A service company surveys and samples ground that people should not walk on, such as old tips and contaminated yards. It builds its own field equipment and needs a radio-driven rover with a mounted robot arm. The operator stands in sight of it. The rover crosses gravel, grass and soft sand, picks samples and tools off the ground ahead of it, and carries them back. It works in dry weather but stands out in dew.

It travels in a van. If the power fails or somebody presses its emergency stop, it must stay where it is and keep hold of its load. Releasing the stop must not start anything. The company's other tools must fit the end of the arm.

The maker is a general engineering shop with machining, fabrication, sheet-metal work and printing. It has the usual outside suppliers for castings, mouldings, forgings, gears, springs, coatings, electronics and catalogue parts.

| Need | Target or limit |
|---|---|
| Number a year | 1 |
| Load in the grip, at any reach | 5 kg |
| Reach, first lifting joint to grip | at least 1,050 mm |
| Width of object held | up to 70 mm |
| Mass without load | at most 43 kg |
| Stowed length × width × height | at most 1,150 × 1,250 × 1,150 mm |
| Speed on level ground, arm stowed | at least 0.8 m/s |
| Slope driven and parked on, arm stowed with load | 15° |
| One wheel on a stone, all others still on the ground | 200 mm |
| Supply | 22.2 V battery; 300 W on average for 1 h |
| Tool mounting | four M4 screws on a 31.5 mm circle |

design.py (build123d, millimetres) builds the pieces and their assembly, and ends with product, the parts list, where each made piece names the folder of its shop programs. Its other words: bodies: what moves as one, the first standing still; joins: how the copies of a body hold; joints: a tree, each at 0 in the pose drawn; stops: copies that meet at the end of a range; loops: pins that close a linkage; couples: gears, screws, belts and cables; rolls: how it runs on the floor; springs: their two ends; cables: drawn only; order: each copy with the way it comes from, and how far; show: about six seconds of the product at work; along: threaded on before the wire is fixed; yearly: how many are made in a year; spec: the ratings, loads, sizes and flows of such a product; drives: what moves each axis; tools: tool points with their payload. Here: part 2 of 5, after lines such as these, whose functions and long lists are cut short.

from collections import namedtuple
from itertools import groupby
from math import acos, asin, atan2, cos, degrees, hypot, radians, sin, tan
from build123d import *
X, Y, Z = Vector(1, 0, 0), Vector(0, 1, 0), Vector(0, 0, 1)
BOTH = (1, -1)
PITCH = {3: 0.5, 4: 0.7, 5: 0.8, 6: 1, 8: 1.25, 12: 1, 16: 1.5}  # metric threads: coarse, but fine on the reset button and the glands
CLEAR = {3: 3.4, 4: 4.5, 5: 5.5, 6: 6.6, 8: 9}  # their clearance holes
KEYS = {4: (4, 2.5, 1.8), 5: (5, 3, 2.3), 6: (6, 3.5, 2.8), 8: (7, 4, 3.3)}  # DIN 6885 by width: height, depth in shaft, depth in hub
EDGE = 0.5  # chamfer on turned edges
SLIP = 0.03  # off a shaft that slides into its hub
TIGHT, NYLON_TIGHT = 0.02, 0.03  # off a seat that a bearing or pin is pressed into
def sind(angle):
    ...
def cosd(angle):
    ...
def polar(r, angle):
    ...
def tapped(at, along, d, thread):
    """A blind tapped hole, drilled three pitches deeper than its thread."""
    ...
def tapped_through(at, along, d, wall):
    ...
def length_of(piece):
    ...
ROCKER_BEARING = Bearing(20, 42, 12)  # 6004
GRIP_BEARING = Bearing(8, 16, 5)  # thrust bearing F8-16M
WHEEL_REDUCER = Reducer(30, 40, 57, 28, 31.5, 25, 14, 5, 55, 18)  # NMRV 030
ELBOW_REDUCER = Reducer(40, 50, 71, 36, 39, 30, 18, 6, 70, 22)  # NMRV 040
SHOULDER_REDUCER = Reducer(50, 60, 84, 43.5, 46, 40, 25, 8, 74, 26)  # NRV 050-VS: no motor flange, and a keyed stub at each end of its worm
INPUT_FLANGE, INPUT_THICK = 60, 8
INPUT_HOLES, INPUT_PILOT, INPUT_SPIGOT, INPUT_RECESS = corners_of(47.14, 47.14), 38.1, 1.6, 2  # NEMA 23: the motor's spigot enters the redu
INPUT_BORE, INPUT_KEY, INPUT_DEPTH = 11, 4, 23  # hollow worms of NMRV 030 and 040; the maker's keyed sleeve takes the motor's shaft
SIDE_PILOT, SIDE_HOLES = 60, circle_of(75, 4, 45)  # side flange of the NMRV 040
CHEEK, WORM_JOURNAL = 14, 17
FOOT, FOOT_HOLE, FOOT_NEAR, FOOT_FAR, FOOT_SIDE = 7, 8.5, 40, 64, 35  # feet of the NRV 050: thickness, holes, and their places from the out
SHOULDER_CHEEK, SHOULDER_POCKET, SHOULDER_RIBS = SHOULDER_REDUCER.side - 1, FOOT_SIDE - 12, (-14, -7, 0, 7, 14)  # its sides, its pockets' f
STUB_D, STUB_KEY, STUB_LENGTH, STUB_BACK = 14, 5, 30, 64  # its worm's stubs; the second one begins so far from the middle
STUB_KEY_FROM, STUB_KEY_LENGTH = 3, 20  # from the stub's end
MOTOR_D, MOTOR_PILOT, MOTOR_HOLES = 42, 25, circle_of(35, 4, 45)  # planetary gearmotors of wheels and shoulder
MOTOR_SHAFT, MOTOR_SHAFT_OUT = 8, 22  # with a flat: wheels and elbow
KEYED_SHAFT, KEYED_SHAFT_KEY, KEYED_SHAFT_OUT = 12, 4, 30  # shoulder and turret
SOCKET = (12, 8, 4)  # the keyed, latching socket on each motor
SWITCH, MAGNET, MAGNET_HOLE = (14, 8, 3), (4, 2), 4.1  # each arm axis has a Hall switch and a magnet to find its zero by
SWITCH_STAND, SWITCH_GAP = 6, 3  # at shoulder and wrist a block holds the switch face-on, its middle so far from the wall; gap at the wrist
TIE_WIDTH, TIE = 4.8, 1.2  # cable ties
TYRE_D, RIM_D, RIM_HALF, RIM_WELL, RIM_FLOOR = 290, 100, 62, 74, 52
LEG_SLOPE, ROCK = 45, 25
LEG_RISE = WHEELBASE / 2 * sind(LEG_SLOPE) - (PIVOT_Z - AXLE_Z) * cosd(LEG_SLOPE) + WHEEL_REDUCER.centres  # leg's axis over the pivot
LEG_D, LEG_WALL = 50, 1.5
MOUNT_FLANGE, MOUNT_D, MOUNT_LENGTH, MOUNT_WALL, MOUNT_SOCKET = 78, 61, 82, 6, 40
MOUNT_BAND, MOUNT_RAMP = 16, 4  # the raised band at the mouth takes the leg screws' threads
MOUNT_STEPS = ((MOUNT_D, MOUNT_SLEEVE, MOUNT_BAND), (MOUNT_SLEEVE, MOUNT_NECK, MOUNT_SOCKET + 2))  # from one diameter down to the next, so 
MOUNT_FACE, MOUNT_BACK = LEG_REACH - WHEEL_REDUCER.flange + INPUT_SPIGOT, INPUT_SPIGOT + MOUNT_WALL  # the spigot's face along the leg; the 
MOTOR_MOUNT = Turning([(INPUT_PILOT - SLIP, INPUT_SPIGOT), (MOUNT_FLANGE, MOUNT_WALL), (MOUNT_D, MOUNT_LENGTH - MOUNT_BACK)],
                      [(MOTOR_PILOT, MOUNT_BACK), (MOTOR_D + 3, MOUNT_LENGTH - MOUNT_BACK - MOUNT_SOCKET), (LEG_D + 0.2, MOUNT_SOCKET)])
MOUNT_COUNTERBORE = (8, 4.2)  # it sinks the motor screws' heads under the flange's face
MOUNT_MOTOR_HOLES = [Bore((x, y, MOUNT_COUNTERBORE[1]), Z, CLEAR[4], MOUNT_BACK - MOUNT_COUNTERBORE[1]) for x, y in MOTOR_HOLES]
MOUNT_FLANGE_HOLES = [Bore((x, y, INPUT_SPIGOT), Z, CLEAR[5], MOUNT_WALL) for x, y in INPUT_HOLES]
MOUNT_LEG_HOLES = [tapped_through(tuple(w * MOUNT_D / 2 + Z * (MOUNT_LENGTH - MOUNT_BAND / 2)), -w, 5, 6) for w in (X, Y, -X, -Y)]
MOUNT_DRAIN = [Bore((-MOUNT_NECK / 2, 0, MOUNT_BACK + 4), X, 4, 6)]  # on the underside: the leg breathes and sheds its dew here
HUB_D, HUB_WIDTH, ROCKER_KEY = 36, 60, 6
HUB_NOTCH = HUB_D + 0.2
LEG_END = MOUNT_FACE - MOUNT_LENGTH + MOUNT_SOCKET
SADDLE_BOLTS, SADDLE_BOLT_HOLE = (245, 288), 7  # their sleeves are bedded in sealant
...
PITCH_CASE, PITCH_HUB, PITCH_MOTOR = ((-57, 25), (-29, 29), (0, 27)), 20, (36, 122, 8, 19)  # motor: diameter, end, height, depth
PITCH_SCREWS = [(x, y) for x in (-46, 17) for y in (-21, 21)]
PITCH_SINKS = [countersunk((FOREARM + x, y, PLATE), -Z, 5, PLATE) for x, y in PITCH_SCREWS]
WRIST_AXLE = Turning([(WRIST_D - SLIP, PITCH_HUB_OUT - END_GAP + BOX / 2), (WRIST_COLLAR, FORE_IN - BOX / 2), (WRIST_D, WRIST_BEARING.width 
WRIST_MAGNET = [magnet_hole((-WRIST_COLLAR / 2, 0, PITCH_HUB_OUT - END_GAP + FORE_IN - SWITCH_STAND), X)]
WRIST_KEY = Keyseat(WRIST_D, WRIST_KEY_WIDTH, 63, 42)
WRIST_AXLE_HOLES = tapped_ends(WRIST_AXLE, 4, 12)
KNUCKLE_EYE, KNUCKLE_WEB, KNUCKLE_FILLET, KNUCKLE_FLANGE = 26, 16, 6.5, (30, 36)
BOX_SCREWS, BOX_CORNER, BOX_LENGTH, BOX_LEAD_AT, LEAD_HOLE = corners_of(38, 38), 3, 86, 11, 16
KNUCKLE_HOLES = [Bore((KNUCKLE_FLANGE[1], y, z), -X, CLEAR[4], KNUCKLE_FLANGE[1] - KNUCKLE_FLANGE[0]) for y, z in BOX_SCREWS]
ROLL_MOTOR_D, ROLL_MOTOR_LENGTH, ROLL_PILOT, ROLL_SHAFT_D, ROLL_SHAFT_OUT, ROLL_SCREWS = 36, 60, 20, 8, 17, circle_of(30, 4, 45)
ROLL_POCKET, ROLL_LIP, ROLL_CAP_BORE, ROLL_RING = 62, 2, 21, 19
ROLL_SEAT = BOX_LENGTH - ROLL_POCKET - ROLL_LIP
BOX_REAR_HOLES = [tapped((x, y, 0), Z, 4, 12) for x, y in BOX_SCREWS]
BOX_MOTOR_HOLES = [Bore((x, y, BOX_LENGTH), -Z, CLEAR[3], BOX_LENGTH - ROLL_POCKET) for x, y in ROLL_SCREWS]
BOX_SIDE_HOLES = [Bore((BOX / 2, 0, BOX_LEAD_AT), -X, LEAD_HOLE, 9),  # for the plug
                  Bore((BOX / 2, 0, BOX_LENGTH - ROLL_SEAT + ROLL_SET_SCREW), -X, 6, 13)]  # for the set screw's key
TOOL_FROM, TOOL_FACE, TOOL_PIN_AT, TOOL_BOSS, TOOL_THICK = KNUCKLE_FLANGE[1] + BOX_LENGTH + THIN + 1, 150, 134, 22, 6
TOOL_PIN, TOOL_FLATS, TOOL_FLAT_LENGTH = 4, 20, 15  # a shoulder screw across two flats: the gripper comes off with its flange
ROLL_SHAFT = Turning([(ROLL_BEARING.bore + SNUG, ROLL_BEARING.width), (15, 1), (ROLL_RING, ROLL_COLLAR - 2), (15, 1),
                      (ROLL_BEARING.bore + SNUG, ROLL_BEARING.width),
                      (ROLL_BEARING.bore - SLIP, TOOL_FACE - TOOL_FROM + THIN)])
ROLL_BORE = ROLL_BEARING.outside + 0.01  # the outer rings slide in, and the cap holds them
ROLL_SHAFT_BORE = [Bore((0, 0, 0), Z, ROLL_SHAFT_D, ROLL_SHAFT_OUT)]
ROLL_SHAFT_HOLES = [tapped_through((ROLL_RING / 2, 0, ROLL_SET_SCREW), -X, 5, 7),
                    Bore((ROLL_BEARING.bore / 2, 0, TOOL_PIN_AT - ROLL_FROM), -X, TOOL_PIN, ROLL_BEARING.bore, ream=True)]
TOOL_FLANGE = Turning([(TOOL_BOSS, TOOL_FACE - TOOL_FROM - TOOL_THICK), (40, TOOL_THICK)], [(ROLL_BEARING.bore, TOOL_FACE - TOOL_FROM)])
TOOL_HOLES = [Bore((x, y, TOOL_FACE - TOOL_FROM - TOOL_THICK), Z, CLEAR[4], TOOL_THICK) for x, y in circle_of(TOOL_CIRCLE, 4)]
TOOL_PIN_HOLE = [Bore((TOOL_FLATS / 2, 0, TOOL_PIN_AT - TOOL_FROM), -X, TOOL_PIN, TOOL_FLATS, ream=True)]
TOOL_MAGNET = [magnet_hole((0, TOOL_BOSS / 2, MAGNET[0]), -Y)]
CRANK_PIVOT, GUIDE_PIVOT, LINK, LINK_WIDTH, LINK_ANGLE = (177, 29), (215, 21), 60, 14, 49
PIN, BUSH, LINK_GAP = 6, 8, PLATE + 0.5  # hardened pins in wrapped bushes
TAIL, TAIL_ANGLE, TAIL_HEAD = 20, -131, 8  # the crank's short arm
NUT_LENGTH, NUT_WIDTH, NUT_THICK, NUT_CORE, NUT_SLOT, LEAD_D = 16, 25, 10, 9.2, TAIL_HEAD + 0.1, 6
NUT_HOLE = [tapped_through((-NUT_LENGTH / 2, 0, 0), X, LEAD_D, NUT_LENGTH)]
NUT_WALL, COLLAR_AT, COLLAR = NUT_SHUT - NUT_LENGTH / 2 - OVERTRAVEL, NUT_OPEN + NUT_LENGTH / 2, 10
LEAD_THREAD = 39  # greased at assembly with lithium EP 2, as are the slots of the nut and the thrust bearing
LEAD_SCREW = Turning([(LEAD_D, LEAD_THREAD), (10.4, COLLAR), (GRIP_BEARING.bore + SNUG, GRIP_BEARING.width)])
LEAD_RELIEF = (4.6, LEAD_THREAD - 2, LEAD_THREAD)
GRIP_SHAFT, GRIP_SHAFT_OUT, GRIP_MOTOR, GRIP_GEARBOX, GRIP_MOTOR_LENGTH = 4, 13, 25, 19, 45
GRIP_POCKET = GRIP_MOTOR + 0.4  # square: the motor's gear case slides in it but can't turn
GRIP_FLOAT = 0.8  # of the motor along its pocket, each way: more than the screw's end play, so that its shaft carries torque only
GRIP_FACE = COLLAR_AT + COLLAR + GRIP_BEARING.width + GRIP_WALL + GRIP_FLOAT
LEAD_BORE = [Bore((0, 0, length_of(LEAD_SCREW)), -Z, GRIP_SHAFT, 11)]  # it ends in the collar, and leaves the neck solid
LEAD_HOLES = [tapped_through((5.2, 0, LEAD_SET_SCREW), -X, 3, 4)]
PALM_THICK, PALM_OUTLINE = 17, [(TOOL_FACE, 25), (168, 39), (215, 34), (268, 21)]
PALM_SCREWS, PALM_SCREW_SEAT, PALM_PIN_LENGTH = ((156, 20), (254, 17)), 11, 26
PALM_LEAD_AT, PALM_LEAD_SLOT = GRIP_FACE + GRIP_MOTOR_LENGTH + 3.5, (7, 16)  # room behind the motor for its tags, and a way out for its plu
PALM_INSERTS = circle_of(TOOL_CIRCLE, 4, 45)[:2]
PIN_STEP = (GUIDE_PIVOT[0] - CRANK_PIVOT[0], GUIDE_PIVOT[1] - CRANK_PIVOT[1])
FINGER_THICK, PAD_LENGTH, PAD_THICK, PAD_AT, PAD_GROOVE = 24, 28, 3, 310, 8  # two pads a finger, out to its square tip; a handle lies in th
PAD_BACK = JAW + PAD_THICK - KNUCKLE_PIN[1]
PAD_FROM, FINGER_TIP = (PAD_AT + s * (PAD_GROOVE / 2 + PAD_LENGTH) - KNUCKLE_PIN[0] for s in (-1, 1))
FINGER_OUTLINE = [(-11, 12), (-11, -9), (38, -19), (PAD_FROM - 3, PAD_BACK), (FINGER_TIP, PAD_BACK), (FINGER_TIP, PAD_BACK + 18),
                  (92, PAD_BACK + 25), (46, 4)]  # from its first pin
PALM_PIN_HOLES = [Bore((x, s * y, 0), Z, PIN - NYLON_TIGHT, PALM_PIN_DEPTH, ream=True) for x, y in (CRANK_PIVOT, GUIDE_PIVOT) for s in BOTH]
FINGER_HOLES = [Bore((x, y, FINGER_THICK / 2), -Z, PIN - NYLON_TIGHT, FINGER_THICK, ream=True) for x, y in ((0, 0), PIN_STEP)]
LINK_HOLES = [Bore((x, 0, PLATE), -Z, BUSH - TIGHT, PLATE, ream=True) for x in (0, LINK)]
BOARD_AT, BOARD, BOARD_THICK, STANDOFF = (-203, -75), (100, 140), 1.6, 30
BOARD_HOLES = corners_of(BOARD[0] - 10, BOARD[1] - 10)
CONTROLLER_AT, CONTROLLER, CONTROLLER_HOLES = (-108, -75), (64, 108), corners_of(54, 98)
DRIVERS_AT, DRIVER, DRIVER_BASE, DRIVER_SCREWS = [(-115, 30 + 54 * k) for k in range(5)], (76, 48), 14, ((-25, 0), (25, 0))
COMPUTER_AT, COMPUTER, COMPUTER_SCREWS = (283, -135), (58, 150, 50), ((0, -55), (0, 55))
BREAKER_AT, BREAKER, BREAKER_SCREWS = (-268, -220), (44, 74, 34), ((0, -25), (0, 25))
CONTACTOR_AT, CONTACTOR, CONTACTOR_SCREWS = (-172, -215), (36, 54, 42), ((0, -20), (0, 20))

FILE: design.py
CHOPPER_AT, CHOPPER, CHOPPER_SCREWS, CHOPPER_TERMINAL = (-272, 40), (40, 80, 22), ((0, -28), (0, 28)), -32
PACK_AT, PACK = (-379, 0), (59, 330, 64)  # in the tail, against the arm's weight
STRAPS, STRAP_WIDTH, STRAP = (-135, -45, 45, 135), 20, 1.2  # straps through the floor
PACK_PADS, PACK_PAD = (-90, 90), (50, 140, 2)  # pads against sliding
PACK_SOCKET, PACK_SOCKET_Z, PACK_POLES = (22, 8, 11), 45, 11  # XT90
ARM_PLUG_AT, ARM_PLUG, ARM_PLUG_SCREWS = (92, 175), (42, 50, 16), ((-15, 15), (15, 15))  # where the arm's harness parts from the tray's
HARNESS_TIE_AT, HARNESS_TIE = (ARM_PLUG_AT[0], 120), (14, 14 + FLOOR)  # round the arm's leads, ahead of their coil


def shifted(points, by):
    return [(x + by[0], y + by[1]) for x, y in points]


STANDOFFS_AT = shifted(BOARD_HOLES, BOARD_AT) + shifted(CONTROLLER_HOLES, CONTROLLER_AT)
MODULE_SCREWS = [p for at in DRIVERS_AT for p in shifted(DRIVER_SCREWS, at)] + shifted(COMPUTER_SCREWS, COMPUTER_AT) + shifted(BREAKER_SCREWS, BREAKER_AT)
MODULE_SCREWS += shifted(ARM_PLUG_SCREWS, ARM_PLUG_AT) + shifted(CONTACTOR_SCREWS, CONTACTOR_AT) + shifted(CHOPPER_SCREWS, CHOPPER_AT)
FLOOR_TAPPERS = [(x, y) for x in (*FLOOR_MEMBERS, *(s * (TRAY_L - TUBE) / 2 for s in BOTH)) for y in FLOOR_SCREWS]
BLOCK_BOLTS = [(s * BEARING_MEMBER, y) for s in BOTH for y in DIFFERENTIAL_BOLTS]


# ================================================================ features

CUT = Mode.SUBTRACT
BASE = (Align.CENTER, Align.CENTER, Align.MIN)


def block(x, y, z, mode=Mode.ADD):
    """A box between two values on each axis."""
    with Locations((min(x), min(y), min(z))):
        Box(abs(x[1] - x[0]), abs(y[1] - y[0]), abs(z[1] - z[0]), align=Align.MIN, mode=mode)


def about(size):
    return -size / 2, size / 2


def rod(d, at, along, length, mode=Mode.ADD):
    with Locations(Plane(at, z_dir=along)):
        Cylinder(d / 2, length, align=BASE, mode=mode)


def drill(bores):
    """Drilled, tapped, reamed and countersunk holes."""
    for (d, depth, thread, sink, _), alike in groupby(bores, key=lambda b: b[2:]):
        core = d - PITCH[d] if thread else d
        mouths = [Plane(b.at, z_dir=b.along) for b in alike]
        with Locations(*mouths):
            Cylinder(core / 2, depth, align=BASE, mode=CUT)
            if thread:
                Cylinder(d / 2, thread, align=BASE, mode=CUT)
            if sink:
                Cone(sink / 2, 0, sink / 2, align=BASE, mode=CUT)
        with Locations(*(m.offset(depth) for m in mouths)):
            Cone(core / 2, 0, 0.3 * core, align=BASE, mode=CUT)


def stepped(steps, out=1):
    """The (radius, z) corners of a turned outside (out = 1) or bore (out = -1), with its edges chamfered."""
    points, z = [], 0
    for k, (d, length) in enumerate(steps):
        r = d / 2
        before, after = (not 0 <= j < len(steps) or out * (r - steps[j][0] / 2) > 2 * EDGE for j in (k - 1, k + 1))
        points += [(r - out * EDGE, z), (r, z + EDGE)] if before else [(r, z)]
        z += length
        points += [(r, z - EDGE), (r - out * EDGE, z)] if after else [(r, z)]
    return points


def half_section(points):
    with BuildSketch(Plane.XZ) as section:
        Polygon(*points, align=None)
    return section.sketch


def turn(piece, groove=None):
    inside = stepped(piece.inside, -1) if piece.inside else [(0, 0), (0, length_of(piece))]
    revolve(half_section(stepped(piece.outside) + inside[::-1]), Axis.Z)
    if groove:
        d, start, end = groove
        revolve(half_section([(d / 2, start), (d, start), (d, end), (d / 2, end)]), Axis.Z, mode=CUT)


def keyway(bore, width, z):
    block((0, bore / 2 + KEYS[width][2]), about(width), z, CUT)


def key_outline(seat):
    floor = seat.shaft / 2 - KEYS[seat.width][1]
    with BuildSketch(Plane((floor, 0, seat.middle), x_dir=Z, z_dir=X)) as outline:
        SlotOverall(seat.length, seat.width)
    return outline.sketch


def keyseat(seat):
    extrude(key_outline(seat), seat.shaft, mode=CUT)


def flatted(d, z, play=0.0, mode=Mode.ADD):
    """A motor's shaft with its flat toward +x, or the hole for it."""
    with BuildSketch(Plane.XY.offset(z[0])) as section:
        Circle(d / 2 + play)
        with Locations((flat_of(d) + play, 0)):
            Rectangle(d, 2 * d, align=(Align.MIN, Align.CENTER), mode=CUT)
    extrude(section.sketch, z[1] - z[0], mode=mode)


def shaft_key(d, width, z):
    """The key that a bought shaft comes with, toward +x."""
    block((0, d / 2 - KEYS[width][1] + KEYS[width][0]), about(width - 0.02), z)


def socket(at, out, across):
    """A keyed socket, with its mouth at this point."""
    with Locations(Plane(at, x_dir=across, z_dir=-out)):
        Box(*SOCKET, align=BASE)
        Box(SOCKET[0] - 2, SOCKET[1] - 2, 1, align=BASE, mode=CUT)


def flat_of(d):
    return d / 2 - (1 if d > 6 else 0.5)


def tooth_side(module, teeth, backlash, steps=6):
    """An involute flank as (radius, half angle of the tooth), from the base or root circle to the tip; 20 degrees."""
    pitch = module * teeth / 2
    base, root, tip = pitch * cosd(20), pitch - 1.25 * module, pitch + module
    involute = lambda r: degrees(tan(acos(base / r)) - acos(base / r))
    half = 90 / teeth - degrees(backlash / 2 / pitch) + involute(pitch)
    start = max(base, root)
    return [(r, half - involute(r)) for r in (start + (tip - start) * (k / steps) ** 1.5 for k in range(steps + 1))]


def tooth_gaps(teeth, z):
    """The gaps of a spur gear that has a tooth on +x."""
    side = [(r, 180 / teeth - a) for r, a in tooth_side(GEAR_MODULE, teeth, BACKLASH)]
    root = GEAR_MODULE * (teeth / 2 - 1.25)
    with BuildSketch(mode=Mode.PRIVATE) as gap:
        with BuildLine():
            for s in BOTH:
                Spline([polar(r, s * a) for r, a in side])
                if side[0][0] > root + 0.01:
                    Line(polar(root, s * side[0][1]), polar(side[0][0], s * side[0][1]))
            ThreePointArc(polar(root, side[0][1]), (root, 0), polar(root, -side[0][1]))
            Polyline(polar(*side[-1]), (side[-1][0] + GEAR_MODULE, 0), polar(side[-1][0], -side[-1][1]))
        make_face()
    with BuildSketch(Plane.XY.offset(z)) as gaps:
        with PolarLocations(0, teeth, 180 / teeth):
            add(gap.sketch)
    return gaps.sketch


def channel(span, legs, length):
    """A folded U along x: its web on z = 0, its legs at -y and +y."""
    with BuildSketch(Plane.YZ) as section:
        for inset, mode in ((0, Mode.ADD), (COVER, CUT)):
            with Locations((0, inset)):
                RectangleRounded(span - 2 * inset, 3 * max(legs), BEND_R + COVER - inset, align=(Align.CENTER, Align.MIN), mode=mode)
        for s, leg in zip((-1, 1), legs):
            with Locations((s * span / 2, leg)):
                Rectangle(span, 4 * max(legs), align=(Align.CENTER, Align.MIN), mode=CUT)
    extrude(section.sketch, length / 2, both=True)


def braced_window(start, end):
    """Four triangles between two crossed braces."""
    with BuildSketch() as window:
        with Locations(((start + end) / 2, 0)):
            Rectangle(end - start, WINDOW)
            for s in BOTH:
                Rectangle(2 * (end - start), BRACE, rotation=s * degrees(atan2(WINDOW, end - start)), mode=CUT)
        fillet(window.vertices(), 1.5)
    return window.sketch


# ================================================================ tray


def square_tube(length, bores, mitred=False, wall=TUBE_WALL):
    """Along x; a mitred one is longest at -y."""
    with BuildPart() as tube:
        with BuildSketch(Plane.YZ):
            RectangleRounded(TUBE, TUBE, TUBE_CORNER)
            Rectangle(TUBE - 2 * wall, TUBE - 2 * wall, mode=CUT)
        extrude(amount=length / 2, both=True)
        if mitred:
            with BuildSketch():
                Trapezoid(length, TUBE, 45)
            extrude(amount=TUBE, both=True, mode=Mode.INTERSECT)
        drill(bores)
    return tube.part


def make_lower_rail():
    return square_tube(TRAY_L, RAIL_HOLES, mitred=True, wall=RAIL_WALL)


def make_upper_rail():
    return square_tube(TRAY_L, RAIL_HOLES + COVER_PILOTS, mitred=True)


def make_end_rail():
    return square_tube(TRAY_W, FLOOR_PILOTS, mitred=True)


def make_hinge_rail():
    return square_tube(TRAY_W, HINGE_PILOTS, mitred=True)


def make_post():
    return square_tube(POST_LENGTH, POST_VENT)


def make_floor_member():
    return square_tube(MEMBER_LENGTH, FLOOR_PILOTS)


def make_bearing_member():
    return square_tube(MEMBER_LENGTH, BEARING_MEMBER_HOLES, wall=LOAD_WALL)


def make_arm_member():
    return square_tube(MEMBER_LENGTH, ARM_MEMBER_HOLES, wall=LOAD_WALL)


def make_short_member():
    return square_tube(SHORT_LENGTH, SHORT_PILOT)


def make_shelf_fin():
    with BuildPart() as fin:
        with BuildSketch() as outline:
            Rectangle(SHELF_OUT, FIN_HEIGHT, align=Align.MIN)
            fillet(outline.vertices().group_by(Axis.X)[-1], 2)
        extrude(amount=THIN)
    return fin.part


def make_spring_shelf():
    with BuildPart() as shelf:
        with BuildSketch() as outline:
            Rectangle(SHELF_LENGTH, SHELF_OUT, align=Align.MIN)
            fillet(outline.vertices().group_by(Axis.X)[-1].sort_by(Axis.Y)[-1], 2)
            with Locations(SHELF_HOLE):
                Circle(CLEAR[6] / 2, mode=CUT)
        extrude(amount=SHEET)
    return shelf.part


def make_shelf_gusset():
    x, y = polar(SHELF_LENGTH, -SPRING_LEAN)
    with BuildPart() as gusset:
        with BuildSketch():
            Polygon((0, 0), (x, y), (x, y + GUSSET_TOE), (GUSSET_TOE, GUSSET_DROP), (0, GUSSET_DROP), align=None)
        extrude(amount=THIN)
    return gusset.part


def make_switch_panel():
    with BuildPart() as panel:
        with BuildSketch():
            with Locations((sum(PANEL_SIDES) / 2, 0)):
                RectangleRounded(PANEL_SIDES[1] - PANEL_SIDES[0], PANEL_HEIGHT, 3)
            RectangleRounded(STOP_BODY + 1, STOP_BODY + 1, 3, mode=CUT)
            with Locations((RESET_AT, 0)):
                Circle(RESET_D / 2 + 0.2, mode=CUT)
        extrude(amount=SHEET)
        drill(PANEL_HOLES)
    return panel.part


def make_floor():
    with BuildPart() as floor:
        with BuildSketch():
            RectangleRounded(TRAY_L, MEMBER_LENGTH + 2 * FLOOR_LAP, 2)
            for d, places in ((BOLT_HOLE, BLOCK_BOLTS + ARM_BOLTS), (MOTOR_HATCH, [(TURRET_X, 0)]),
                              (CLEAR[3], FLOOR_TAPPERS + shifted(POT_SCREWS, (TURRET_X, 0)) + STANDOFFS_AT + MODULE_SCREWS)):
                with Locations(*places):
                    Circle(d / 2, mode=CUT)
            with Locations(*shifted([(x, y) for x in about(PACK[0] + STRAP) for y in STRAPS], PACK_AT)):
                SlotCenterToCenter(STRAP_WIDTH, 3, rotation=90, mode=CUT)
            with Locations(*shifted([(x, 0) for x in about(HARNESS_TIE[0] + TIE)], HARNESS_TIE_AT)):
                SlotCenterToCenter(TIE_WIDTH, 3, rotation=90, mode=CUT)
        extrude(amount=FLOOR)
    return floor.part


def make_seat_shim():
    """Slotted toward -x, so that it slides in past its bolt."""
    with BuildPart() as shim:
        with BuildSketch():
            RectangleRounded(*SHIM[:2], 2)
            SlotCenterPoint((-SHIM[0] / 2, 0), (0, 0), BOLT_HOLE, mode=CUT)
        extrude(amount=SHIM[2])
    return shim.part


def make_pivot_cover():
    with BuildPart() as cover:
        channel(COVER_SPAN, (COVER_LIP, COVER_DROP), COVER_WIDTH)
        rod(COVER_HOLE, (0, 0, COVER_PIVOT), Y, COVER_SPAN, CUT)
        for x in COVER_SCREWS:
            rod(CLEAR[3], (x, 0, COVER_SCREW_DOWN), -Y, COVER_SPAN, CUT)
    return cover.part


def make_lid():
    """On its side: x runs forward from its rear edge, y up from its underside, z to the right."""
    length = LID_X[1] - LID_X[0]
    with BuildPart() as lid:
        with BuildSketch() as section:
            Polygon((0, 0), (length - LID, 0), (length - LID, -LID_LIP), (length, -LID_LIP), (length, LID), (0, LID), align=None)
            for x, y, r in ((length - LID, 0, BEND_R), (length, LID, BEND_R + LID)):
                fillet([v for v in section.vertices() if hypot(v.X - x, v.Y - y) < 0.01], r)
        extrude(amount=LID_WIDTH / 2, both=True)
        for s in BOTH:  # the lip hangs between the rails
            block((length - 5, length + 1), (-LID_LIP - 1, LID + 1), (s * (MEMBER_LENGTH / 2 - 5), s * (LID_WIDTH / 2 + 1)), CUT)
        block([x - LID_X[0] for x in LID_NOTCH[0]], (-1, LID + 1), (LID_NOTCH[1], LID_WIDTH / 2 + 1), CUT)
    return lid.part


# ================================================================ differential and rockers


def block_outline(foot):
    """foot: its sole and its top, from the axis."""
    with BuildSketch() as outline:
        with Locations((0, foot[0])):
            Rectangle(BLOCK_LENGTH, foot[1] - foot[0], align=(Align.CENTER, Align.MIN))
        Circle(BLOCK_BOSS / 2)
        fillet([v for v in outline.vertices() if abs(v.X) < BLOCK_BOSS / 2 and abs(v.Y) > 1], BLOCK_FILLET)
    return outline.sketch


def seated_block(foot, bores):
    with BuildPart() as seated:
        extrude(block_outline(foot), BLOCK_THICK)
        rod(BLOCK_LIP, (0, 0, 0), Z, BLOCK_THICK, CUT)
        rod(ROCKER_BEARING.outside - TIGHT, (0, 0, BLOCK_SHOULDER), Z, ROCKER_BEARING.width, CUT)
        chamfer(seated.faces().sort_by(Axis.Z)[-1].inner_wires()[0].edges(), EDGE)
        drill(bores)
    return seated.part


def make_bearing_block():
    return seated_block(BEARING_BLOCK_FOOT, BLOCK_HOLES)


def make_gear_block():
    return seated_block(GEAR_BLOCK_FOOT, GEAR_BLOCK_HOLES)


def make_gear_hood():
    """It stands on the cross blocks, on z = 0."""
    inside, length, height = 2 * BEARING_MEMBER - TUBE, CROSS_BLOCK[0] - 1, HOOD_UP - GEAR_BLOCK_FOOT[1]
    with BuildPart() as hood:
        Box(inside + 2 * HOOD_WALL, length, height + HOOD_WALL, align=BASE)
        fillet(hood.edges().filter_by(Axis.Y).group_by(Axis.Z)[-1], 4 + HOOD_WALL)
        for s in BOTH:
            block((s * inside / 2, s * (BEARING_MEMBER + 6)), [s * HOOD_SCREW + y for y in about(12)], (0, SHEET))
            rod(CLEAR[4], (s * BEARING_MEMBER, s * HOOD_SCREW, 0), Z, SHEET, CUT)
        with BuildSketch(Plane.XZ):
            RectangleRounded(inside, 2 * height, 4)
        extrude(amount=length / 2 - HOOD_WALL, both=True, mode=CUT)
        rod(MITRE_HUB + 4, (0, -length, -GEAR_BLOCK_FOOT[1]), Y, 2 * length, CUT)
    return hood.part


def make_cross_block():
    with BuildPart() as cross_block:
        Box(*CROSS_BLOCK)
        drill(CROSS_BLOCK_HOLES + CROSS_END_HOLES)
    return cross_block.part


def shaft(piece, bores=(), seat=None, groove=None):
    with BuildPart() as turned:
        turn(piece, groove)
        if seat:
            keyseat(seat)
        drill(bores)
    return turned.part


def keyed_hub(piece, key, bores=()):
    with BuildPart() as hub:
        turn(piece)
        keyway(piece.inside[0][0], key, (0, length_of(piece)))
        drill(bores)
    return hub.part


def make_rocker_shaft():
    return shaft(ROCKER_SHAFT, ROCKER_PIN_HOLE + ROCKER_END_HOLE, ROCKER_SEAT)


def make_cross_shaft():
    return shaft(CROSS_SHAFT, CROSS_SHAFT_BORE)


def make_rocker_spacer():
    return shaft(ROCKER_SPACER)


def make_rocker_hub():
    return keyed_hub(ROCKER_HUB, ROCKER_KEY)


def make_leg():
    """Along x from abreast of the pivot: mitred to its twin, and notched for the hub."""
    with BuildPart() as leg:
        with BuildSketch(Plane.YZ.offset(-LEG_D)):
            Circle(LEG_D / 2)
            Circle(LEG_D / 2 - LEG_WALL, mode=CUT)
        extrude(amount=LEG_END + LEG_D)
        split(bisect_by=Plane((0, 0, -LEG_RISE), z_dir=(cosd(LEG_SLOPE), 0, sind(LEG_SLOPE))))
        rod(HUB_NOTCH, (0, -LEG_D, -LEG_RISE), Y, 2 * LEG_D, CUT)
        drill(LEG_HOLES)
    return leg.part


def make_gland_boss():
    return shaft(GLAND_BOSS, BOSS_HOLE)


def make_saddle_top():
    with BuildPart() as top:
        with BuildSketch():
            Rectangle(SADDLE_LENGTH, SADDLE_SPAN)
            Circle(CLEAR[6] / 2, mode=CUT)
        extrude(amount=SHEET)
    return top.part


def make_saddle_cheek():
    """y runs down from the saddle's top."""
    with BuildPart() as cheek:
        with BuildSketch() as outline:
            Polygon(*SADDLE_CHEEK, *((x, SHEET) for x, _ in SADDLE_CHEEK[::-1]), align=None)
            fillet([v for v in outline.vertices() if v.Y > 2 * SHEET], 2)
            with Locations(*SADDLE_HOLES):
                Circle(SADDLE_BOLT_HOLE / 2, mode=CUT)
        extrude(amount=SADDLE_WALL)
    return cheek.part


def make_spring_seat():
    return shaft(SPRING_SEAT)


def make_upper_seat():
    return shaft(UPPER_SEAT, [CUP_PILOT])


def make_rocker_spring():
    with BuildPart() as spring:
        Cylinder(SPRING_D / 2, SPRING_FITTED, align=BASE)
        Cylinder(SPRING_D / 2 - SPRING_WIRE, SPRING_FITTED, align=BASE, mode=CUT)
    return spring.part


def make_motor_mount():
    with BuildPart() as mount:
        turn(MOTOR_MOUNT)
        for d, to, start in MOUNT_STEPS:
            z = MOUNT_LENGTH - start
            revolve(half_section([(to / 2, MOUNT_BACK), (d / 2, MOUNT_BACK), (d / 2, z), (to / 2, z - MOUNT_RAMP)]), Axis.Z, mode=CUT)
        with BuildSketch():  # the flange is squared to the reducer's
            Circle(MOUNT_FLANGE)
            Rectangle(INPUT_FLANGE, INPUT_FLANGE, mode=CUT)
        extrude(amount=MOUNT_BACK, mode=CUT)
        for x, y in MOTOR_HOLES:
            rod(MOUNT_COUNTERBORE[0], (x, y, 0), Z, MOUNT_COUNTERBORE[1], CUT)
        drill(MOUNT_MOTOR_HOLES + MOUNT_FLANGE_HOLES + MOUNT_LEG_HOLES + MOUNT_DRAIN)
    return mount.part


def make_axle():
    with BuildPart() as axle:
        turn(AXLE)
        fillet([e for e in axle.edges().filter_by(GeomType.CIRCLE) if abs(e.arc_center.Z - AXLE_SEAT) < 0.01 and e.radius < WHEEL_REDUCER.bore / 2],
               AXLE_FILLET)
        for start, stop in AXLE_WAISTS:
            r = AXLE.outside[1][0] / 2
            revolve(half_section([(r, start), (AXLE_WAIST / 2, start + AXLE_RAMP), (AXLE_WAIST / 2, stop - AXLE_RAMP), (r, stop), (AXLE_D, stop), (AXLE_D, start)]),
                    Axis.Z, mode=CUT)
        keyseat(AXLE_KEY)
        keyseat(WHEEL_KEY)
        drill(AXLE_HOLES)
    return axle.part


def make_drive_disc():
    return keyed_hub(DRIVE_DISC, WHEEL_KEY.width, DRIVE_DISC_HOLES)


# ================================================================ turret and arm


def make_mounting_plate():
    with BuildPart() as plate:
        with BuildSketch() as outline:
            with Locations((BASE_FROM - TURRET_X, 0)):
                Rectangle(BASE_TO - BASE_FROM, 2 * BASE_HALF, align=(Align.MIN, Align.CENTER))
                Rectangle(BASE_RELIEFS[0] - BASE_FROM, 2 * BASE_WAIST, align=(Align.MIN, Align.CENTER), mode=CUT)
            with Locations(*((BASE_RELIEFS[1] - TURRET_X, s * (BASE_WAIST + BASE_HALF)) for s in BOTH)):
                Rectangle(BASE_RELIEFS[2] - BASE_RELIEFS[1], 2 * BASE_HALF, align=(Align.MIN, Align.CENTER), mode=CUT)
            fillet(outline.vertices(), 6)
            Circle(BASE_HOLE / 2, mode=CUT)
        extrude(amount=BASE_THICK)
        drill(BASE_HOLES + BASE_SINKS + BASE_HOUSING_HOLES + BASE_GUARD_HOLES)
    return plate.part


def make_turret_housing():
    return shaft(TURRET_HOUSING, HOUSING_HOLES)


def make_race_spacer():
    return shaft(RACE_SPACER)


def make_inner_spacer():
    return shaft(INNER_SPACER)


def make_spindle():
    with BuildPart() as spindle:
        turn(SPINDLE)
        extrude(tooth_gaps(GEAR_TEETH, SPINDLE_TOP - GEAR_FACE), GEAR_FACE, mode=CUT)
        drill(SPINDLE_HOLES)
    return spindle.part


def make_motor_plate():
    return shaft(MOTOR_PLATE, PLATE_BORES + PLATE_MOTOR_HOLES + PLATE_CLAMP_HOLES)


def make_lead_pot():
    """It hangs from z = 0."""
    with BuildPart() as pot:
        rod(POT_D, (0, 0, 0), -Z, POT_DEPTH)
        fillet(pot.edges().filter_by(GeomType.CIRCLE).sort_by(Axis.Z)[0], 12)
        offset(amount=-POT_WALL, openings=pot.faces().sort_by(Axis.Z)[-1])
        with BuildSketch():  # a rim, with a lug for each screw
            Circle(POT_D / 2 + 2)
            with Locations((POT_SCREWS[0][0], 0)):
                SlotCenterToCenter(2 * POT_SCREW_Y, POT_LUG[0], rotation=90)
            Circle(POT_D / 2 - POT_WALL, mode=CUT)
            with Locations(*POT_SCREWS):
                Circle(CLEAR[3] / 2, mode=CUT)
        extrude(amount=-POT_LUG[1])
        rod(8, (0, 0, -POT_DEPTH), Z, POT_WALL, CUT)  # drain
    return pot.part


def make_pinion():
    with BuildPart() as pinion:
        turn(PINION)
        extrude(tooth_gaps(PINION_TEETH, PINION_HUB), PINION_FACE, mode=CUT)
        keyway(KEYED_SHAFT, KEYED_SHAFT_KEY, (0, length_of(PINION)))
        drill(PINION_HOLES)
    return pinion.part

def make_pinion_guard():
    """About the pinion's axis, standing on z = 0."""
    inside, (low, high) = GEAR_MODULE * (PINION_TEETH + 2) / 2 + GUARD_GAP, (z - BASE_TOP for z in GUARD_Z)
    with BuildPart() as guard:
        with BuildSketch(Plane.XY.offset(low)):
            Circle(inside + GUARD_WALL)
            Rectangle(GUARD_WIDTH, GUARD_POST[1], align=(Align.CENTER, Align.MIN))
            with Locations((-PINION_X, 0)):
                Circle(GEAR_MODULE * (GEAR_TEETH + 2) / 2 + GUARD_GAP, mode=CUT)
        extrude(amount=high - low)
        rod(2 * inside, (0, 0, low), Z, high - low - GUARD_LID, CUT)
        block(about(GUARD_WIDTH), GUARD_POST, (0, low))
        block(about(GUARD_WIDTH), (GUARD_POST[1], GUARD_TOE), (0, GUARD_FOOT))
        block(about(SWITCH[0] + 0.5), (GUARD_POST[1] - SWITCH[1] - 0.25, GUARD_TOE), (high - SWITCH[2], high), CUT)
        for x, y in GUARD_SCREWS:
            rod(CLEAR[4], (x, y, 0), Z, GUARD_FOOT, CUT)
    return guard.part


def make_turret_disc():
    with BuildPart() as disc:
        with BuildSketch() as outline:
            Circle(TURRET_D / 2)
            with Locations((NOTCH[0], -NOTCH_IN)):
                Rectangle(NOTCH[1] - NOTCH[0], TURRET_D, align=(Align.MIN, Align.MAX), mode=CUT)
            fillet([v for v in outline.vertices() if v.Y < -NOTCH_IN / 2], 3)
            Circle(SPINDLE_SPIGOT[0] / 2 + 0.1, mode=CUT)
            with Locations(*FRONT_FEET):
                Circle(FOOT_HOLE / 2, mode=CUT)
        extrude(amount=TURRET_THICK)
        drill(DISC_SINKS + DISC_FOOT_SINKS + DISC_PANE_HOLES + DISC_MAGNET)
    return disc.part


def make_notch_pane():
    with BuildPart() as pane:
        with BuildSketch() as outline:
            Circle(TURRET_D / 2)
            with Locations((sum(NOTCH) / 2, PANE_LAP[1] - NOTCH_IN)):
                Rectangle(NOTCH[1] - NOTCH[0] + 2 * PANE_LAP[0], TURRET_D, align=(Align.CENTER, Align.MAX), mode=Mode.INTERSECT)
            fillet(outline.vertices(), 3)
            with Locations(*PANE_SCREWS):
                Circle(PANE_HOLE / 2, mode=CUT)
        extrude(amount=THIN)
    return pane.part


def make_switch_block():
    """The switch lies on z = 0, against a lip; the side at +y is glued to the wall."""
    with BuildPart() as holder:
        block(about(SWITCH[0]), (-SWITCH[1] / 2, SWITCH_STAND), (SHOULDER_POCKET - SHOULDER_CHEEK + SWITCH[2], 0))
        block(about(SWITCH[0]), (SWITCH[1] / 2, SWITCH_STAND), (0, SWITCH[2]))
    return holder.part


def make_upper_arm_plate():
    with BuildPart() as plate:
        with BuildSketch() as outline:
            Rectangle(UPPER_ARM + UPPER_NOSE, UPPER_WIDTH, align=(Align.MIN, Align.CENTER))
            fillet(outline.vertices().group_by(Axis.X)[-1], UPPER_CORNER)
            Circle(UPPER_WIDTH / 2)
            Circle(SHOULDER_SPIGOT / 2, mode=CUT)
            with Locations((UPPER_ARM, 0)):
                Circle(ELBOW_SPIGOT / 2 + 2, mode=CUT)
            for window in UPPER_WINDOWS:
                add(braced_window(*window), mode=CUT)
        extrude(amount=PLATE)
        drill(UPPER_HUB_HOLES + UPPER_SPACER_SINKS + UPPER_REDUCER_SINKS + UPPER_MAGNET)
    return plate.part


def forearm_plate(bores, wrist_hole=0):
    with BuildPart() as plate:
        with BuildSketch():
            SlotCenterPoint((FOREARM / 2, 0), (FOREARM, 0), FORE_WIDTH)
            Circle(ELBOW_SPIGOT / 2, mode=CUT)
            if wrist_hole:
                with Locations((FOREARM, 0)):
                    Circle(wrist_hole / 2, mode=CUT)
            for window in FORE_WINDOWS:
                add(braced_window(*window), mode=CUT)
        extrude(amount=PLATE)
        drill(FORE_HUB_HOLES + bores)
    return plate.part


def make_right_forearm_plate():
    return forearm_plate(NEAR_SPACER_SINKS + PITCH_SINKS, PITCH_HUB + 2)


def make_left_forearm_plate():
    return forearm_plate(FAR_SPACER_SINKS + FAR_SEAT + FORE_MAGNET)


def make_upper_arm_spacer():
    return shaft(UPPER_SPACER, UPPER_SPACER_HOLES)


def make_forearm_spacer():
    return shaft(FORE_SPACER, FORE_SPACER_HOLES)


def make_shoulder_shaft():
    return shaft(SHOULDER_SHAFT, SHOULDER_SHAFT_HOLES, SHOULDER_KEY)


def make_shoulder_hub():
    return keyed_hub(SHOULDER_HUB, SHOULDER_KEY.width, SHOULDER_HUB_HOLES)


def make_elbow_shaft():
    return shaft(ELBOW_SHAFT, ELBOW_SHAFT_HOLES, ELBOW_KEY)


def make_elbow_hub():
    return keyed_hub(ELBOW_HUB, ELBOW_KEY.width, ELBOW_HUB_HOLES)


def make_elbow_ring():
    return shaft(ELBOW_RING, RING_HOLES)


# ================================================================ wrist and gripper


def make_wrist_axle():
    return shaft(WRIST_AXLE, WRIST_AXLE_HOLES + WRIST_MAGNET, WRIST_KEY)


def knuckle_outline():
    with BuildSketch() as outline:
        Rectangle(KNUCKLE_FLANGE[1], KNUCKLE_WEB, align=(Align.MIN, Align.CENTER))
        Circle(KNUCKLE_EYE / 2)
        with Locations((KNUCKLE_FLANGE[0], 0)):
            Rectangle(KNUCKLE_FLANGE[1] - KNUCKLE_FLANGE[0], BOX, align=(Align.MIN, Align.CENTER))
        fillet([v for v in outline.vertices() if abs(abs(v.Y) - KNUCKLE_WEB / 2) < 0.01], KNUCKLE_FILLET)
    return outline.sketch


def make_wrist_knuckle():
    with BuildPart() as knuckle:
        extrude(knuckle_outline(), BOX / 2, both=True)
        rod(WRIST_D, (0, 0, -BOX / 2), Z, BOX, CUT)
        keyway(WRIST_D, WRIST_KEY_WIDTH, about(BOX))
        drill(KNUCKLE_HOLES)
    return knuckle.part


def make_roll_housing():
    with BuildPart() as housing:
        with BuildSketch():
            RectangleRounded(BOX, BOX, BOX_CORNER)
        extrude(amount=BOX_LENGTH)
        rod(ROLL_MOTOR_D + 2, (0, 0, 0), Z, ROLL_POCKET, CUT)
        rod(ROLL_PILOT, (0, 0, ROLL_POCKET), Z, ROLL_LIP, CUT)
        rod(ROLL_BORE, (0, 0, BOX_LENGTH), -Z, ROLL_SEAT, CUT)
        chamfer(housing.faces().sort_by(Axis.Z)[-1].inner_wires()[0].edges(), 0.3)
        drill(BOX_REAR_HOLES + BOX_MOTOR_HOLES + BOX_SIDE_HOLES)
    return housing.part


def make_roll_cap():
    with BuildPart() as cap:
        with BuildSketch():
            RectangleRounded(BOX, BOX, BOX_CORNER)
            Circle(ROLL_CAP_BORE / 2, mode=CUT)
            with Locations(*ROLL_SCREWS):
                Circle(CLEAR[3] / 2, mode=CUT)
        extrude(amount=THIN)
    return cap.part


def make_roll_shaft():
    return shaft(ROLL_SHAFT, ROLL_SHAFT_BORE + ROLL_SHAFT_HOLES)


def make_tool_flange():
    with BuildPart() as flange:
        turn(TOOL_FLANGE)
        for s in BOTH:
            block((s * TOOL_FLATS / 2, s * TOOL_BOSS), about(TOOL_BOSS), (0, TOOL_FLAT_LENGTH), CUT)
        drill(TOOL_HOLES + TOOL_PIN_HOLE + TOOL_MAGNET)
    return flange.part


def make_gripper_half():
    """Two alike close on z = 0: each has the screws' heads at +y and their pilots at -y."""
    nose, seat = PALM_OUTLINE[-1][0], COLLAR_AT + COLLAR
    with BuildPart() as half:
        with BuildSketch() as outline:
            Polygon(*((x, -y) for x, y in PALM_OUTLINE), *PALM_OUTLINE[::-1], align=None)
            fillet([v for v in outline.vertices() if v.X > TOOL_FACE], 8)
        extrude(amount=PALM_THICK)
        chamfer([e for e in half.faces().sort_by(Axis.Z)[-1].edges() if e.center().X > TOOL_FACE + 1], 2)
        with BuildSketch():  # room for the links to swing
            sweep_room = [(NUT_WALL + 2, 13), (NUT_WALL + 2, 45), (nose, 45), (nose, 24), (246, 21), (220, 13.6), (COLLAR_AT, 13.6), (COLLAR_AT, 0),
                          (NUT_WALL + 2, 0)]
            Polygon(*sweep_room[:0:-1], align=None)
            mirror(about=Plane.XZ)
        extrude(amount=LINK_GAP / 2, mode=CUT)
        block((NUT_WALL, COLLAR_AT + 0.5), about(NUT_WIDTH + 0.5), (0, NUT_THICK / 2 + 0.25), CUT)
        rod(LEAD_D + 0.6, (COLLAR_AT - LEAD_THREAD - 0.5, 0, 0), X, LEAD_THREAD, CUT)
        rod(12.6, (COLLAR_AT, 0, 0), X, GRIP_FACE - COLLAR_AT, CUT)
        rod(GRIP_BEARING.outside + 0.1, (seat - 0.5, 0, 0), X, GRIP_BEARING.width + 0.5, CUT)
        block((GRIP_FACE - GRIP_FLOAT, GRIP_FACE + GRIP_GEARBOX + GRIP_FLOAT), about(GRIP_POCKET), (0, GRIP_POCKET / 2), CUT)
        rod(GRIP_MOTOR - 0.4, (GRIP_FACE + GRIP_GEARBOX, 0, 0), X, GRIP_MOTOR_LENGTH - GRIP_GEARBOX + PALM_LEAD_SLOT[0], CUT)
        with BuildSketch():
            with Locations((PALM_LEAD_AT, 0)):
                RectangleRounded(PALM_LEAD_SLOT[0] - 1, PALM_LEAD_SLOT[1], 2)
        extrude(amount=PALM_THICK, mode=CUT)
        drill(PALM_PIN_HOLES)
        for x, y in PALM_SCREWS:
            rod(3.2, (x, y, 0), Z, PALM_THICK, CUT)
            rod(6.2, (x, y, PALM_SCREW_SEAT), Z, PALM_THICK, CUT)
            rod(2.3, (x, -y, 0), Z, 10, CUT)
        for y, z in PALM_INSERTS:
            rod(5, (TOOL_FACE, y, z), X, 10, CUT)
    return half.part


def make_finger():
    with BuildPart() as finger:
        with BuildSketch() as outline:
            Polygon(*FINGER_OUTLINE, align=None)
            fillet([v for v in outline.vertices() if hypot(v.X - FINGER_TIP, v.Y - PAD_BACK) > 1], 8)
        extrude(amount=FINGER_THICK / 2, both=True)
        drill(FINGER_HOLES)
        with BuildSketch():  # the fork that takes both links
            room = LINK_WIDTH / 2 + 1.5
            Polygon((-20, -40), (PIN_STEP[0] + room, -40), (PIN_STEP[0] + room, PIN_STEP[1] + room - 1), (0, room), (-20, room), align=None)
        extrude(amount=LINK_GAP / 2, both=True, mode=CUT)
    return finger.part


def make_finger_pad():
    with BuildPart() as pad:
        with BuildSketch():
            RectangleRounded(PAD_LENGTH, FINGER_THICK, 1)
        extrude(amount=PAD_THICK)
    return pad.part


def make_guide_link():
    with BuildPart() as link:
        with BuildSketch():
            SlotCenterPoint((LINK / 2, 0), (LINK, 0), LINK_WIDTH)
        extrude(amount=PLATE)
        drill(LINK_HOLES)
    return link.part


def make_crank():
    with BuildPart() as crank:
        with BuildSketch():
            SlotCenterPoint((LINK / 2, 0), (LINK, 0), LINK_WIDTH)
            with Locations(Rot(0, 0, TAIL_ANGLE)):
                Polygon((0, -6.5), (TAIL, -2.2), (TAIL, 2.2), (0, 6.5), align=None)
            with Locations(polar(TAIL, TAIL_ANGLE)):
                Circle(TAIL_HEAD / 2)
        extrude(amount=PLATE)
        drill(LINK_HOLES)
    return crank.part


def nut_outline():
    with BuildSketch() as outline:
        Rectangle(NUT_LENGTH, NUT_WIDTH)
        with Locations(*((0, s * (NUT_CORE + NUT_WIDTH) / 2) for s in BOTH)):
            RectangleRounded(NUT_SLOT, NUT_WIDTH, 2.6, mode=CUT)
    return outline.sketch


def make_grip_nut():
    with BuildPart() as nut:
        extrude(nut_outline(), NUT_THICK / 2, both=True)
        drill(NUT_HOLE)
    return nut.part


def make_grip_screw():
    return shaft(LEAD_SCREW, LEAD_BORE + LEAD_HOLES, groove=LEAD_RELIEF)


def make_power_board():
    with BuildPart() as board:
        with BuildSketch():
            Rectangle(*BOARD)
            with Locations(*BOARD_HOLES):
                Circle(1.6, mode=CUT)
        extrude(amount=BOARD_THICK)
    return board.part


# ================================================================ bought units


def flange_taps(r):
    return [tapped_through((-r.flange, y, r.centres + z), X, 5, INPUT_THICK) for y, z in INPUT_HOLES]


WHEEL_REDUCER_TAPS = flange_taps(WHEEL_REDUCER)
ELBOW_REDUCER_TAPS = flange_taps(ELBOW_REDUCER) + [tapped((x, s * ELBOW_REDUCER.side, z), -s * Y, 6, 12) for s in BOTH for x, z in SIDE_HOLES]
MOTOR_TAPS = [tapped((x, y, 0), -Z, 4, 8) for x, y in MOTOR_HOLES]
ROLL_MOTOR_TAPS = [tapped((x, y, 0), -Z, 3, 8) for x, y in ROLL_SCREWS]
SLEW_TAPS = [tapped((x, y, 0), Z, 5, 10) for x, y in SLEW_SCREWS]
PITCH_TAPS = [tapped((x, y, 0), Z, 5, 10) for x, y in PITCH_SCREWS]
RIM_TAPS = [tapped((x, y, RIM_FLOOR), -Z, 5, 14) for x, y in DISC_HOLES]
BUFFER_TAPS = [tapped((0, 0, 0), -Z, 6, 10)]
DRIVER_TAPS, COMPUTER_TAPS, BREAKER_TAPS, ARM_PLUG_TAPS, CONTACTOR_TAPS, CHOPPER_TAPS = ([tapped((x, y, 0), Z, 3, 6) for x, y in places]
    for places in (DRIVER_SCREWS, COMPUTER_SCREWS, BREAKER_SCREWS, ARM_PLUG_SCREWS, CONTACTOR_SCREWS, CHOPPER_SCREWS))
COUPLING_TAPS = {d: [tapped_through((-COUPLING_D / 2, 0, COUPLING_HUB / 2), X, 4, (COUPLING_D - d) / 2 + 0.5)] for d in (KEYED_SHAFT, STUB_D)}
STANDOFF_TAPS = [tapped((0, 0, 0), Z, 3, 8), tapped((0, 0, STANDOFF), -Z, 3, 8)]


def gear_room(r):
    """What the worm, its wheel and the hollow shaft turn in."""
    rod(2 * r.centres - r.worm + 3, (0, -r.side / 2, 0), Y, r.side, CUT)
    rod(r.hub + 0.1, (0, -r.hub_side, 0), Y, 2 * r.hub_side, CUT)
    rod(r.worm + 3, (-r.reach / 2 - 0.1, 0, r.centres), X, r.reach + 0.2, CUT)


def make_reducer_case(r, taps):
    """Output along y; the worm lies along x above it, with its input at -x."""
    with BuildPart() as case:
        with BuildSketch(Plane.XZ.offset(r.side - 2), Plane.XZ.offset(2 + CHEEK - r.side)):
            with Locations((0, (r.crown - r.reach) / 2)):
                RectangleRounded(2 * r.reach, r.crown + r.reach, 9)
        extrude(amount=-CHEEK)
        with BuildSketch(Plane.XZ.offset(r.side - 2), Plane.XZ.offset(5 - r.side)):  # cast pockets
            with Locations(*((s * (r.reach / 2 - 1.5), (r.crown + r.reach) / 2 - 7) for s in BOTH)):
                RectangleRounded(r.reach - 9, r.crown - r.reach + 2, 4)
        extrude(amount=-3, mode=CUT)
        rod(2 * r.reach - 14, (0, -r.side, 0), Y, 2 * r.side)
        rod(2 * (r.crown - r.centres) - 10, (-r.flange, 0, r.centres), X, r.flange + r.reach)
        block((8 - r.reach, r.reach - 8), about(2 * r.side - 20), (0, r.crown - 12))
        for y in (-0.25 * r.side, 0, 0.25 * r.side):  # cooling ribs, along the worm and round the wheel
            block((8 - r.reach, r.reach - 8), (y - 1.5, y + 1.5), (r.centres, r.crown))
            block((0, r.reach - 1), (y - 1.5, y + 1.5), (0, r.centres))
            rod(2 * r.reach - 2, (0, y - 1.5, 0), Y, 3)
        for y in about(2 * r.side - 4 - CHEEK):  # spare foot holes
            for z in (15 - r.reach, r.crown - 16):
                rod(CLEAR[6], (r.reach, y, z), -X, FOOT, CUT)
            for x in about(2 * r.reach - 30):
                rod(CLEAR[6], (x, y, r.crown), -Z, FOOT, CUT)
        with BuildSketch(Plane.YZ.offset(-r.flange)):
            with Locations((0, r.centres)):
                RectangleRounded(INPUT_FLANGE, INPUT_FLANGE, 7)
        extrude(amount=INPUT_THICK)
        rod(INPUT_PILOT, (-r.flange, 0, r.centres), X, INPUT_RECESS, CUT)
        rod(r.worm + 20, (r.reach, 0, r.centres), X, 1.5)  # rim of the worm's end cap
        if r is ELBOW_REDUCER:
            rod(SIDE_PILOT - 0.1, (0, -r.side - 2, 0), Y, 2 * r.side + 4)
        gear_room(r)
        rod(WORM_JOURNAL + 0.1, (-r.flange, 0, r.centres), X, r.flange + r.reach - 5, CUT)
        rod(r.worm + 12, (r.reach - 4, 0, r.centres), X, 6, CUT)
        drill(taps)
    return case.part


def make_shoulder_case():
    """Output along y; the worm lies along x above it. It has feet on three faces, and stands on that at -x."""
    r = SHOULDER_REDUCER
    cheek, pocket, middle = SHOULDER_CHEEK, SHOULDER_POCKET, (0, (r.crown - r.reach) / 2)
    with BuildPart() as case:
        with BuildSketch(Plane.XZ.offset(cheek), Plane.XZ.offset(3 - pocket)):
            with Locations(middle):
                RectangleRounded(2 * r.reach, r.crown + r.reach, 4)
        extrude(amount=pocket - 3 - cheek)
        rod(2 * r.reach - 20, (0, -r.side, 0), Y, 2 * r.side)
        rod(2 * (r.crown - r.centres) - 10, (-r.reach, 0, r.centres), X, 2 * r.reach)
        block((16 - r.reach, r.reach - FOOT), about(2 * pocket), (0, r.crown - 14))
        block((r.reach - FOOT, r.reach), about(2 * cheek - 2), (10, r.crown - 2))  # top flange
        for y in SHOULDER_RIBS:
            block((-r.reach, r.reach - 1), (y - 1.5, y + 1.5), (r.centres, r.crown))
        rod(46, (r.reach, 0, r.centres), X, 7)  # bearing boss
        rod(32, (r.reach, 0, r.centres), X, r.flange - r.reach - 1)  # seal
        with BuildSketch(Plane.XZ.offset(cheek), Plane.XZ.offset(-pocket)):  # cast pockets, in which the feet's bolts are reached
            with Locations(middle):
                RectangleRounded(2 * (r.reach - FOOT), r.crown + r.reach - 2 * FOOT, 2)
            Circle(r.reach - 10, mode=CUT)
            for size in ((2 * r.reach, 36), (36, 2 * r.reach), (6, 2 * r.crown)):
                Rectangle(*size, mode=CUT)
        extrude(amount=pocket - cheek, mode=CUT)
        for s in BOTH:
            for z in (FOOT_FAR, -FOOT_NEAR):
                rod(FOOT_HOLE, (-r.reach, s * FOOT_SIDE, z), X, FOOT, CUT)
            for x in about(2 * FOOT_NEAR):
                rod(FOOT_HOLE, (x, s * FOOT_SIDE, -r.reach), Z, FOOT, CUT)
                rod(FOOT_HOLE, (x, s * FOOT_SIDE, r.crown), -Z, FOOT, CUT)
        gear_room(r)
        rod(WORM_JOURNAL + 0.1, (-r.reach, 0, r.centres), X, r.reach + r.flange, CUT)
    return case.part


def make_worm(r):
    """Hollow, along z from the input face; its thread isn't drawn."""
    with BuildPart() as worm:
        rod(WORM_JOURNAL, (0, 0, INPUT_RECESS), Z, r.flange + r.reach - 6 - INPUT_RECESS)
        rod(r.worm, (0, 0, r.flange - r.reach / 2), Z, r.reach)
        rod(INPUT_BORE, (0, 0, 0), Z, INPUT_DEPTH, CUT)
        keyway(INPUT_BORE, INPUT_KEY, (0, INPUT_DEPTH))
    return worm.part


def make_input_sleeve():
    with BuildPart() as sleeve:
        rod(INPUT_BORE - 0.02, (0, 0, INPUT_RECESS), Z, INPUT_DEPTH - INPUT_RECESS)
        shaft_key(INPUT_BORE, INPUT_KEY, (INPUT_RECESS, INPUT_DEPTH))
        flatted(MOTOR_SHAFT, (0, INPUT_DEPTH), 0.01, CUT)
    return sleeve.part


def make_shoulder_worm():
    """Along z, about its middle; its thread isn't drawn."""
    r = SHOULDER_REDUCER
    with BuildPart() as worm:
        rod(STUB_D - 0.01, (0, 0, -STUB_BACK - STUB_LENGTH), Z, STUB_BACK + r.flange + 2 * STUB_LENGTH)
        chamfer(worm.edges().filter_by(GeomType.CIRCLE), 1)
        rod(WORM_JOURNAL, (0, 0, -STUB_BACK), Z, STUB_BACK + r.flange)
        Cylinder(r.worm / 2, r.reach)
        shaft_key(STUB_D, STUB_KEY, [STUB_KEY_FROM - STUB_BACK - STUB_LENGTH + z for z in (0, STUB_KEY_LENGTH)])
    return worm.part


def make_coupling_hub(bore, key):
    """Its tenon lies along y, on top."""
    with BuildPart() as hub:
        rod(COUPLING_D, (0, 0, 0), Z, COUPLING_HUB + COUPLING_TENON[1])
        for s in BOTH:
            block((s * COUPLING_TENON[0] / 2, s * COUPLING_D), about(COUPLING_D), (COUPLING_HUB, 2 * COUPLING_HUB), CUT)
        chamfer(hub.edges().filter_by(Axis.Y).group_by(Axis.Z)[-1], EDGE)
        rod(bore, (0, 0, 0), Z, 2 * COUPLING_HUB, CUT)
        keyway(bore, key, (0, 2 * COUPLING_HUB))
        drill(COUPLING_TAPS[bore])
    return hub.part


def make_coupling_disc():
    width, depth = COUPLING_TENON[0] + SLIP, COUPLING_TENON[1] + 0.2
    with BuildPart() as disc:
        rod(COUPLING_D, (0, 0, 0), Z, COUPLING_DISC)
        rod(COUPLING_BORE, (0, 0, 0), Z, COUPLING_DISC, CUT)
        block(about(COUPLING_D), about(width), (0, depth), CUT)
        block(about(width), about(COUPLING_D), (COUPLING_DISC - depth, COUPLING_DISC), CUT)
    return disc.part


def make_worm_wheel(r):
    """With its hollow shaft; its teeth aren't drawn."""
    with BuildPart() as wheel:
        Cylinder(r.hub / 2, 2 * r.hub_side)
        Cylinder(r.centres - r.worm / 2 - 0.3, r.side - 0.2)
        Cylinder(r.bore / 2, 2 * r.hub_side, mode=CUT)
        chamfer([e for e in wheel.edges().filter_by(GeomType.CIRCLE) if abs(e.radius - r.bore / 2) < 0.01], HUB_CHAMFER)
        keyway(r.bore, r.key, about(2 * r.hub_side))
    return wheel.part


def make_motor_shaft(d, out, key=0):
    """The output of a gearmotor, with a key or a flat, and with the collar that runs in its case."""
    with BuildPart() as output:
        rod(d - 0.02, (0, 0, -10), Z, 10 + out)
        rod(d + 4, (0, 0, -8), Z, 3)
        if key:
            shaft_key(d, key, (out - 18, out - 2))
        else:
            block((flat_of(d), d), about(d), (0.5, out), CUT)
    return output.part


def shaft_room(d, top=0.0):
    rod(d + 0.06, (0, 0, top - 10.2), Z, 14, CUT)
    rod(d + 4.4, (0, 0, top - 8.05), Z, 3.1, CUT)
